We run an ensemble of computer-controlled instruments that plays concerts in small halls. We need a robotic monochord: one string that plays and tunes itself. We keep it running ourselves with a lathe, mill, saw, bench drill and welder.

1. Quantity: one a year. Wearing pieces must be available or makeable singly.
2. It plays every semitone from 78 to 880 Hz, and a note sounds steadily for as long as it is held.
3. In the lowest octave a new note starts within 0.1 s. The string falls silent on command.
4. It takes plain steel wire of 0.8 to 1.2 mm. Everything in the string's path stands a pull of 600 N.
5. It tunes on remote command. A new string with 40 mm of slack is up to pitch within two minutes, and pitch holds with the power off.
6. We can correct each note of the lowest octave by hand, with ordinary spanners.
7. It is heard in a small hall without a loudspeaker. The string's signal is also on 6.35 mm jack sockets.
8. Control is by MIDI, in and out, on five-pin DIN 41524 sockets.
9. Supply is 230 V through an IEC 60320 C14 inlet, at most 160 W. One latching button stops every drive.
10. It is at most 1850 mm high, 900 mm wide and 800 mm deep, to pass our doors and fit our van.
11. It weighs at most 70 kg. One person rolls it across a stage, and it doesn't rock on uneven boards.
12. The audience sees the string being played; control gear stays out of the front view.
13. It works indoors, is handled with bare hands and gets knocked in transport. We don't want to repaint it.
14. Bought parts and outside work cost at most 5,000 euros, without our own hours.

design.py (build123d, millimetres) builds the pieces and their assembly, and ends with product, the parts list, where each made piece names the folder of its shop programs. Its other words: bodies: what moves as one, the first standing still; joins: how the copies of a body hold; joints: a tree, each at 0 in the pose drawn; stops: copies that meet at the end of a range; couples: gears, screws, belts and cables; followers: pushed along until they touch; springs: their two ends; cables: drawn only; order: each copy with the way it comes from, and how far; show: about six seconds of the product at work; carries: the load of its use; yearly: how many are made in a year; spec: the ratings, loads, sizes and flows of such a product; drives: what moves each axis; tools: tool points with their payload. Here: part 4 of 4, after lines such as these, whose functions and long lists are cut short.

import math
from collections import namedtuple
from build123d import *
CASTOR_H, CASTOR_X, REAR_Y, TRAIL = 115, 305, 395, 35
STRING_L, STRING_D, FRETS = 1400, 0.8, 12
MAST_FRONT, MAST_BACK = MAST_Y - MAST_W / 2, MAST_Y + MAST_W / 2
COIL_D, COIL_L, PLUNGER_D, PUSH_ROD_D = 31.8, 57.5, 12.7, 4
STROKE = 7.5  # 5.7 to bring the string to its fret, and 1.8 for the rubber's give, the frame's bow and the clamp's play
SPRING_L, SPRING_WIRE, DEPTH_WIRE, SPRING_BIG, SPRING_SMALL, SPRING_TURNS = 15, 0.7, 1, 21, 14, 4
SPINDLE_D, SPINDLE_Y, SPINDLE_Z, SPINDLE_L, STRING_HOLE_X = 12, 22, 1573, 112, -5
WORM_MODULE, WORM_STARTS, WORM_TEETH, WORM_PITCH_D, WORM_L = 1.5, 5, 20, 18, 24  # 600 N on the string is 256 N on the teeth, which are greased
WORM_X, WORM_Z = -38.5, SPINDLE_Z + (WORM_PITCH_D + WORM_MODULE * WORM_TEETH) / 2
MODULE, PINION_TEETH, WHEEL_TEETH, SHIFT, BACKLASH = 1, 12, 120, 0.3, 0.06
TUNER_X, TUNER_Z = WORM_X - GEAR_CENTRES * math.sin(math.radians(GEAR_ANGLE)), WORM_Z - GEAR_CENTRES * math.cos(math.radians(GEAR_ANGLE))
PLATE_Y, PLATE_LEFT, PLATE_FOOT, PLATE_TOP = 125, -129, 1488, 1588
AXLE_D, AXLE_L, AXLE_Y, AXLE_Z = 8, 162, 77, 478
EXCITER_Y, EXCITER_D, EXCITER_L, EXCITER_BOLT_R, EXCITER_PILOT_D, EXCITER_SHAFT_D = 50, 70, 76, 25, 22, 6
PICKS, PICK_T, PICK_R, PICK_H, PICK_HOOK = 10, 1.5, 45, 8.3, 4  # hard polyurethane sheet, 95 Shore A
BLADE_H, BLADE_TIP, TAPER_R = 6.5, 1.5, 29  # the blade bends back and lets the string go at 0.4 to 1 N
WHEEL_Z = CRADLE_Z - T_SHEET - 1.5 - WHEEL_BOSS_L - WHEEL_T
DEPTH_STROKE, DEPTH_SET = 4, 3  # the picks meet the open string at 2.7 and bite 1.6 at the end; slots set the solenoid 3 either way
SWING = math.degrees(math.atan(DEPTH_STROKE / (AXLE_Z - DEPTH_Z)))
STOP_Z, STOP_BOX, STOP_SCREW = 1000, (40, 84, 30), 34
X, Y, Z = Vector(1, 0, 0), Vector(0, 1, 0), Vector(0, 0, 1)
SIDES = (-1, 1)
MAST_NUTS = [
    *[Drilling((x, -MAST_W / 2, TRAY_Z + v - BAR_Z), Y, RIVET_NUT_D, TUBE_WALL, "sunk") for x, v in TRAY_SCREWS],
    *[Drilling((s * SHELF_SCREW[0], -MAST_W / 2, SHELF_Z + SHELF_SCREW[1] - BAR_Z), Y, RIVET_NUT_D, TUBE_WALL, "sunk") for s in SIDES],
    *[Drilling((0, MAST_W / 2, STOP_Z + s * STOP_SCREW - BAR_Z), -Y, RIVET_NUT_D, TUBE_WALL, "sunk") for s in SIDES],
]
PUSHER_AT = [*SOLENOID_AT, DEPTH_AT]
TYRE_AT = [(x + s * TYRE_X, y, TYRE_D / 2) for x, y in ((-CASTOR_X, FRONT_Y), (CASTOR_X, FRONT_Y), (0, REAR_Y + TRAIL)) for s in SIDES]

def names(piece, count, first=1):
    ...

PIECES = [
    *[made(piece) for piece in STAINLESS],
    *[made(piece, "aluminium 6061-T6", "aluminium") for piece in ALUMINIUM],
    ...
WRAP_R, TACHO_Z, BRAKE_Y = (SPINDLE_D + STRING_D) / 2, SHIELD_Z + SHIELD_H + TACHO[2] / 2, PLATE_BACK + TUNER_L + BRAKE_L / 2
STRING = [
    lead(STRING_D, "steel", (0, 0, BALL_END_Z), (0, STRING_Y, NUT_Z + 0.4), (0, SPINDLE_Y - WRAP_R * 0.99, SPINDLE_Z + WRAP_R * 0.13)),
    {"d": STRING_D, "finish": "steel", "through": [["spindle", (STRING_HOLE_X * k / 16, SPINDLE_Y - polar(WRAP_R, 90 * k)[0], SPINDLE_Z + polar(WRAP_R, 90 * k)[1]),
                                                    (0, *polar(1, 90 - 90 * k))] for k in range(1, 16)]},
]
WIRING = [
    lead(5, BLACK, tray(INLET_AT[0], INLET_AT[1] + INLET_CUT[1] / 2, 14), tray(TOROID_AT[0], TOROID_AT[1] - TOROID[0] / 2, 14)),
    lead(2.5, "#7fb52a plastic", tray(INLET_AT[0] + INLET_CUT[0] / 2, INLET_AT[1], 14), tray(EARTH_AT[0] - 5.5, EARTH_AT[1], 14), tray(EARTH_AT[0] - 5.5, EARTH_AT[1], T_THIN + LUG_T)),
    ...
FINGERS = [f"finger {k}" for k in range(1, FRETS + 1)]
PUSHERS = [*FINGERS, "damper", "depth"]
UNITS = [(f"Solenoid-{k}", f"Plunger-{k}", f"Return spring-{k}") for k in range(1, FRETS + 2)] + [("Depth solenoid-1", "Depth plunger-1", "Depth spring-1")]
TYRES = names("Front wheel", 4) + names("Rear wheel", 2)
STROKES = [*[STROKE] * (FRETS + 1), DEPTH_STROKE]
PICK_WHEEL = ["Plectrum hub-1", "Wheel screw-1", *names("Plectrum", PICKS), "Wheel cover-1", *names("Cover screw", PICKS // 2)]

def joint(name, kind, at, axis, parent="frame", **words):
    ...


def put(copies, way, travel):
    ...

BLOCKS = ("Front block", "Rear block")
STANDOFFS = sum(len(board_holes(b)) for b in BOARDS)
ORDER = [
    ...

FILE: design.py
    put("Pick hood-1", -Y, 150), *[put(f"Hood screw-{k}", s * X, 15) for k, s in enumerate(SIDES, 1)],
]

product = {
    "name": "Synchrochord, a robotic monochord",
    "yearly": 1,
    "pieces": {name: words for kind in PIECES for name, words in kind.items()},
    "bodies": {
        "frame": ["Mast-1"],
        **{name: [f"Plunger-{k}", f"Spring cap-{k}", f"Fingertip-{k}"] for k, name in enumerate(FINGERS, 1)},
        "damper": [f"Plunger-{FRETS + 1}", f"Spring cap-{FRETS + 1}", "Damper rod-1", "Damper shoe-1", "Shoe stud-1", "Guide stud-1", "Damper felt-1"],
        "depth": ["Depth plunger-1", f"Spring cap-{FRETS + 2}", f"Fingertip-{FRETS + 1}"],
        "cradle": ["Eye-1", "Eye bush-1", "Yoke-1", *names("Eye screw", 2), *names("Hanger", 2), *names("Yoke screw", 2), "Cradle plate-1", *names("Hanger screw", 2),
                   "Exciter motor-1", "Exciter shield-1", *names("Exciter screw", 4), *names("Case screw", 2), "Speed sensor-1", "Sensor screw-1"],
        "plectrum wheel": ["Exciter rotor-1", *PICK_WHEEL],
        "spindle": ["Spindle-1", *names("Spindle race", 2), "Spindle shim-1", "Spindle clip-1", "Worm wheel-1", "Spindle pin-1"],
        "worm": ["Worm shaft-1", *names("Worm race", 2), "Worm-1", "Worm pin-1", "Gear wheel-1", "Gear pin-1"],
        "tuner rotor": ["Tuner rotor-1", "Pinion-1", "Pinion screw-1"],
        "swivel": ["Swivel fork-1"],
        **{f"wheel {k}": [copy] for k, copy in enumerate(TYRES, 1)},
        "stop button": ["Stop button-1"],
    },
    "joins": [
        # TIG welds
        *[[a, b, "weld"] for a, b in (("Rear bar-1", "Mast-1"), ("Rear bar-1", "Post-3"), ("Gusset-1", "Mast-1"), ("Leg-1", "Leg-2"), ("Mast cap-1", "Mast-1"), ("Top arm-1", "Mast-1"),
                                      ("Low arm-1", "Mast-1"), ("Fork plate-1", "Low arm-1"), ("Damper plate-1", "Low arm-1"), ("Hub collar-1", "Hub flange-1"))],
        *[[a, b, "weld"] for k in (1, 2) for a, b in ((f"Leg-{k}", "Gusset-1"), (f"Leg-{k}", "Post-3"), (f"Leg-{k}", f"Post-{k}"), (f"Foot bar-{k}", f"Post-{k}"))],
        *[[f"Spindle bearing-{k}", cheek_copy, "press"] for k, cheek_copy in enumerate(("Left cheek-1", "Right cheek-1"), 1)],
        # The inner rings are pushed on by hand and lie between shoulders
        *[[f"Spindle race-{k}", "Spindle-1", "press"] for k in (1, 2)],
        *[[f"Worm race-{k}", "Worm shaft-1", "press"] for k in (1, 2)],
        *[[f"Worm bearing-{k}", f"{block}-1", "press"] for k, block in enumerate(BLOCKS, 1)],
        *[[copy, "Left cheek-1", "press"] for piece in (*BLOCKS, "Plate") for copy in names(f"{piece} dowel", 2)],
        ["Spindle pin-1", "Spindle-1", "press"], ["Worm pin-1", "Worm shaft-1", "press"], ["Gear pin-1", "Worm shaft-1", "press"], ["Spindle clip-1", "Spindle-1", "snap"],
        ["Eye bush-1", "Eye-1", "press"], ["Lever grip-1", "Lever stem-1", "press"], ["Damper felt-1", "Damper shoe-1", "glue"],
        *[[copy, "Mast-1", "stake"] for copy in names("Mast nut", len(MAST_NUTS))], *[[copy, "Rail-1", "stake"] for copy in names("Rail nut", 2)],
        # Clinch parts lock in the sheet that flows into their grooves
        ["Knob nut-1", "Upper bracket-1", "press"], ["Knob nut-2", "Lower bracket-1", "press"],
        *[[copy, "Damper shoe-1", "press"] for copy in ("Shoe stud-1", "Guide stud-1")],
        *[[copy, "Tray-1", "press"] for copy in names("Standoff", STANDOFFS) + ["Earth stud-1"]],
        *[[copy, "Tray-1", "snap"] for copy in names("Tray grommet", 2)],
        ["Mast grommet-1", "Mast-1", "snap"], ["Port grommet-1", "Mast-1", "snap"], ["Gusset grommet-1", "Gusset-1", "snap"],
    ],
    "joints": [
        joint("spindle", "hinge", (0, SPINDLE_Y, SPINDLE_Z), X),
        joint("worm", "hinge", (WORM_X, SPINDLE_Y, WORM_Z), Y),
        joint("tuner rotor", "hinge", (TUNER_X, PLATE_Y, TUNER_Z), Y),
        *[joint(name, "slide", at.position, at.z_axis.direction, range=[0, stroke]) for name, at, stroke in zip(PUSHERS, PUSHER_AT, STROKES)],
        joint("cradle", "hinge", (0, AXLE_Y, AXLE_Z), -X, range=[0, round(SWING, 2)]),
        joint("plectrum wheel", "hinge", (0, EXCITER_Y, WHEEL_Z), Z, "cradle"),
        joint("swivel", "hinge", (0, REAR_Y, CASTOR_H - 18), Z),
        *[joint(f"wheel {k}", "hinge", at, X, "frame" if k <= 4 else "swivel") for k, at in enumerate(TYRE_AT, 1)],
        joint("stop button", "slide", (0, MAST_BACK + STOP_BOX[2], STOP_Z), -Y, range=[0, 4], holds_by=["Stop button-1", "Stop box-1"]),
    ],
    "stops": [
        *[{"joint": name, "at": end, "between": [core, case]} for name, (case, core, _), stroke in zip(PUSHERS, UNITS, STROKES) for end in (0, stroke)],
        {"joint": "cradle", "at": round(SWING, 2), "between": ["Cradle plate-1", "Limit nut-1"]},
        *[{"joint": "stop button", "at": end, "between": ["Stop button-1", "Stop box-1"]} for end in (0, 4)],
    ],

    "couples": [
        {"follows": "worm", "drive": "spindle", "ratio": WORM_TEETH / WORM_STARTS, "between": ["Worm-1", "Worm wheel-1"]},
        {"follows": "tuner rotor", "drive": "worm", "ratio": -WHEEL_TEETH / PINION_TEETH, "between": ["Pinion-1", "Gear wheel-1"]},
    ],
    # The motor hangs in front of the axle, so its weight keeps the cradle's tab on the depth solenoid's tip
    "followers": [{"joint": "cradle", "between": ["Cradle plate-1", f"Fingertip-{FRETS + 1}"], "toward": -1}],
    "springs": [{"copy": spring, "from": ["frame", (at * Pos(0, 0, -COIL_L)).position], "to": [name, (at * Pos(0, 0, -COIL_L - SPRING_L)).position]}
                for name, at, (_, _, spring) in zip(PUSHERS, PUSHER_AT, UNITS)],
    "drives": [
        # 1.059 N m at 60 rpm through 10:1 and 4:1, with half lost in the teeth. A worm of 4:1 doesn't lock itself: 600 N on the string
        # turns the motor back with 0.1 N m at most, and its brake, which lifts only while the motor runs, holds 0.5 N m
        {"joint": "spindle", "by": ["Tuner motor-1", "Tuner rotor-1"], "rated": 21, "peak": 21, "speed": 9, "brake": True},
        {"joint": "plectrum wheel", "by": ["Exciter motor-1", "Exciter rotor-1"], "rated": 0.1, "peak": 0.1, "speed": 5280 * 6},
        # Rated where the tip first meets the string, 6 from the pole; with the string on its fret, 2 from the pole, a solenoid holds 22 N.
        # With its spring the hardest finger needs 5 N there on the 0.8 wire, 8 N on the 1.2 wire and 11 N at 600 N
        *[{"joint": name, "by": [case, core], "rated": 7.8, "peak": 36, "speed": 250} for name, (case, core, _) in zip(PUSHERS[:-1], UNITS)],
        # The cradle's weight and the spring rise from 5.2 to 7.4 N over the stroke: 0.8 A, which takes 11.5 V with the coil warm. The controller holds the depth by the
        # gap sensor and damps the swing; it backs off 0.08 a fret, since a stopped string stands up to 1.2 nearer to the wheel
        {"joint": "depth", "by": UNITS[-1][:2], "rated": 10, "peak": 10, "speed": 50},
    ],
    "tools": [
        {"on": "Spindle-1", "at": (0, SPINDLE_Y - WRAP_R, SPINDLE_Z), "payload_kg": 61},
        {"on": "Plectrum hub-1", "at": (0, EXCITER_Y - PICK_R, WHEEL_Z + BLADE_H / 2), "payload_kg": 0.1},
    ],
    # Mains, 230 V 0.7 A: inlet with switch and fuse, then the transformer; the tray is earthed at its own stud, and the frame by the tray's six screws.
    # 24 V DC, unregulated: the 18 V winding, then fuse, bridge and 23500 uF on the supply board. It stands at 26 V idle and 23 V in play (4 A), and dips to 21 V
    # in a solenoid's pulse (11 A for 30 ms) and 20 V in two at once; solenoids and exciter motor give their ratings on 19 V.
    # The stop button opens a 16 A relay and a MOSFET in series, either of which cuts this rail. On release the MOSFET charges the boards with 2 A,
    # and the controllers wake with every drive off until MIDI switches them on.
    # 24 V AC, 1.4 A: the second winding, by its fuse to the tuner board's two relays, which drop when the stop button cuts the 24 V DC.
    # 5 V, 0.1 A: a regulator on each controller's board; 12 V for the gate drivers on the exciter board.
    # A four-core cable from the supply board brings each board 24 V, 0 V, MIDI and the link, which exciter and tuner pull low through diodes.
    # Fingers 1 to 12 (7.5 A in pulses, 2.1 A held by PWM): a MOSFET and a slow 2 A fuse each on the finger board, by the blue twin leads; a stuck output opens its fuse in 3 s.
    # Damper (as a finger, with its fuse) and two blue spots: MOSFET and transistor on the hub board, which also takes MIDI in and out.
    # Exciter motor (2.5 A a phase): three half bridges on the exciter board, with a chopper that takes its braking energy above 31 V;
    # that board also drives the depth solenoid (1.1 A, with shunt and fuse) and two strobe lamps, and reads the speed sensor and the gap sensor.
    # Tuner motor (0.8 A): relays on the tuner board, by the terminal strip with its phase resistor and capacitor. Its brake (0.17 A) has a twin lead from that board.
    # Run relay and brake drop 1 s after each command, whatever the controller does: that is 1 mm of string, or 55 N. The board also drives two red lamps, reads the pickup and feeds the two jacks.
    # Cables with several cores are drawn as one, and end on their headers without plugs
    "cables": STRING + WIRING,
    "order": ORDER,
    "show": [
        {"move": {"spindle": -9}, "seconds": 1},
        {"light": True, "seconds": 0.2},
        {"move": {"plectrum wheel": 180, "depth": DEPTH_STROKE}, "seconds": 0.5},
        *[{"move": {"plectrum wheel": 180 + 100 * k, "depth": DEPTH_STROKE - 0.08 * k, FINGERS[k - 1]: STROKE, **({FINGERS[k - 2]: 0} if k > 1 else {})}, "seconds": 0.3, "steady": True} for k in range(1, FRETS + 1)],
        {"move": {"plectrum wheel": 1560, FINGERS[-1]: 0, "depth": 0, "damper": STROKE}, "seconds": 0.5},
        {"move": {"plectrum wheel": 1800, "damper": 0, "spindle": 0}, "seconds": 1},
    ],
    # The string pulls the spindle down and the hub up; the membrane hands its pull on to the flange by stretching
    "carries": [{"on": ["Spindle-1"], "newtons": 600}, {"on": ["Hub flange-1"], "newtons": 600, "way": [0, 0, 1]}],
    "spec": {
        "grams": 61000,
        "volts": 230, "watts": 160,
        "loads": [{"on": "Spindle-1", "newtons": 600, "way": [0, 0, -1], "at": [0, SPINDLE_Y - WRAP_R, SPINDLE_Z]}],
    },
}
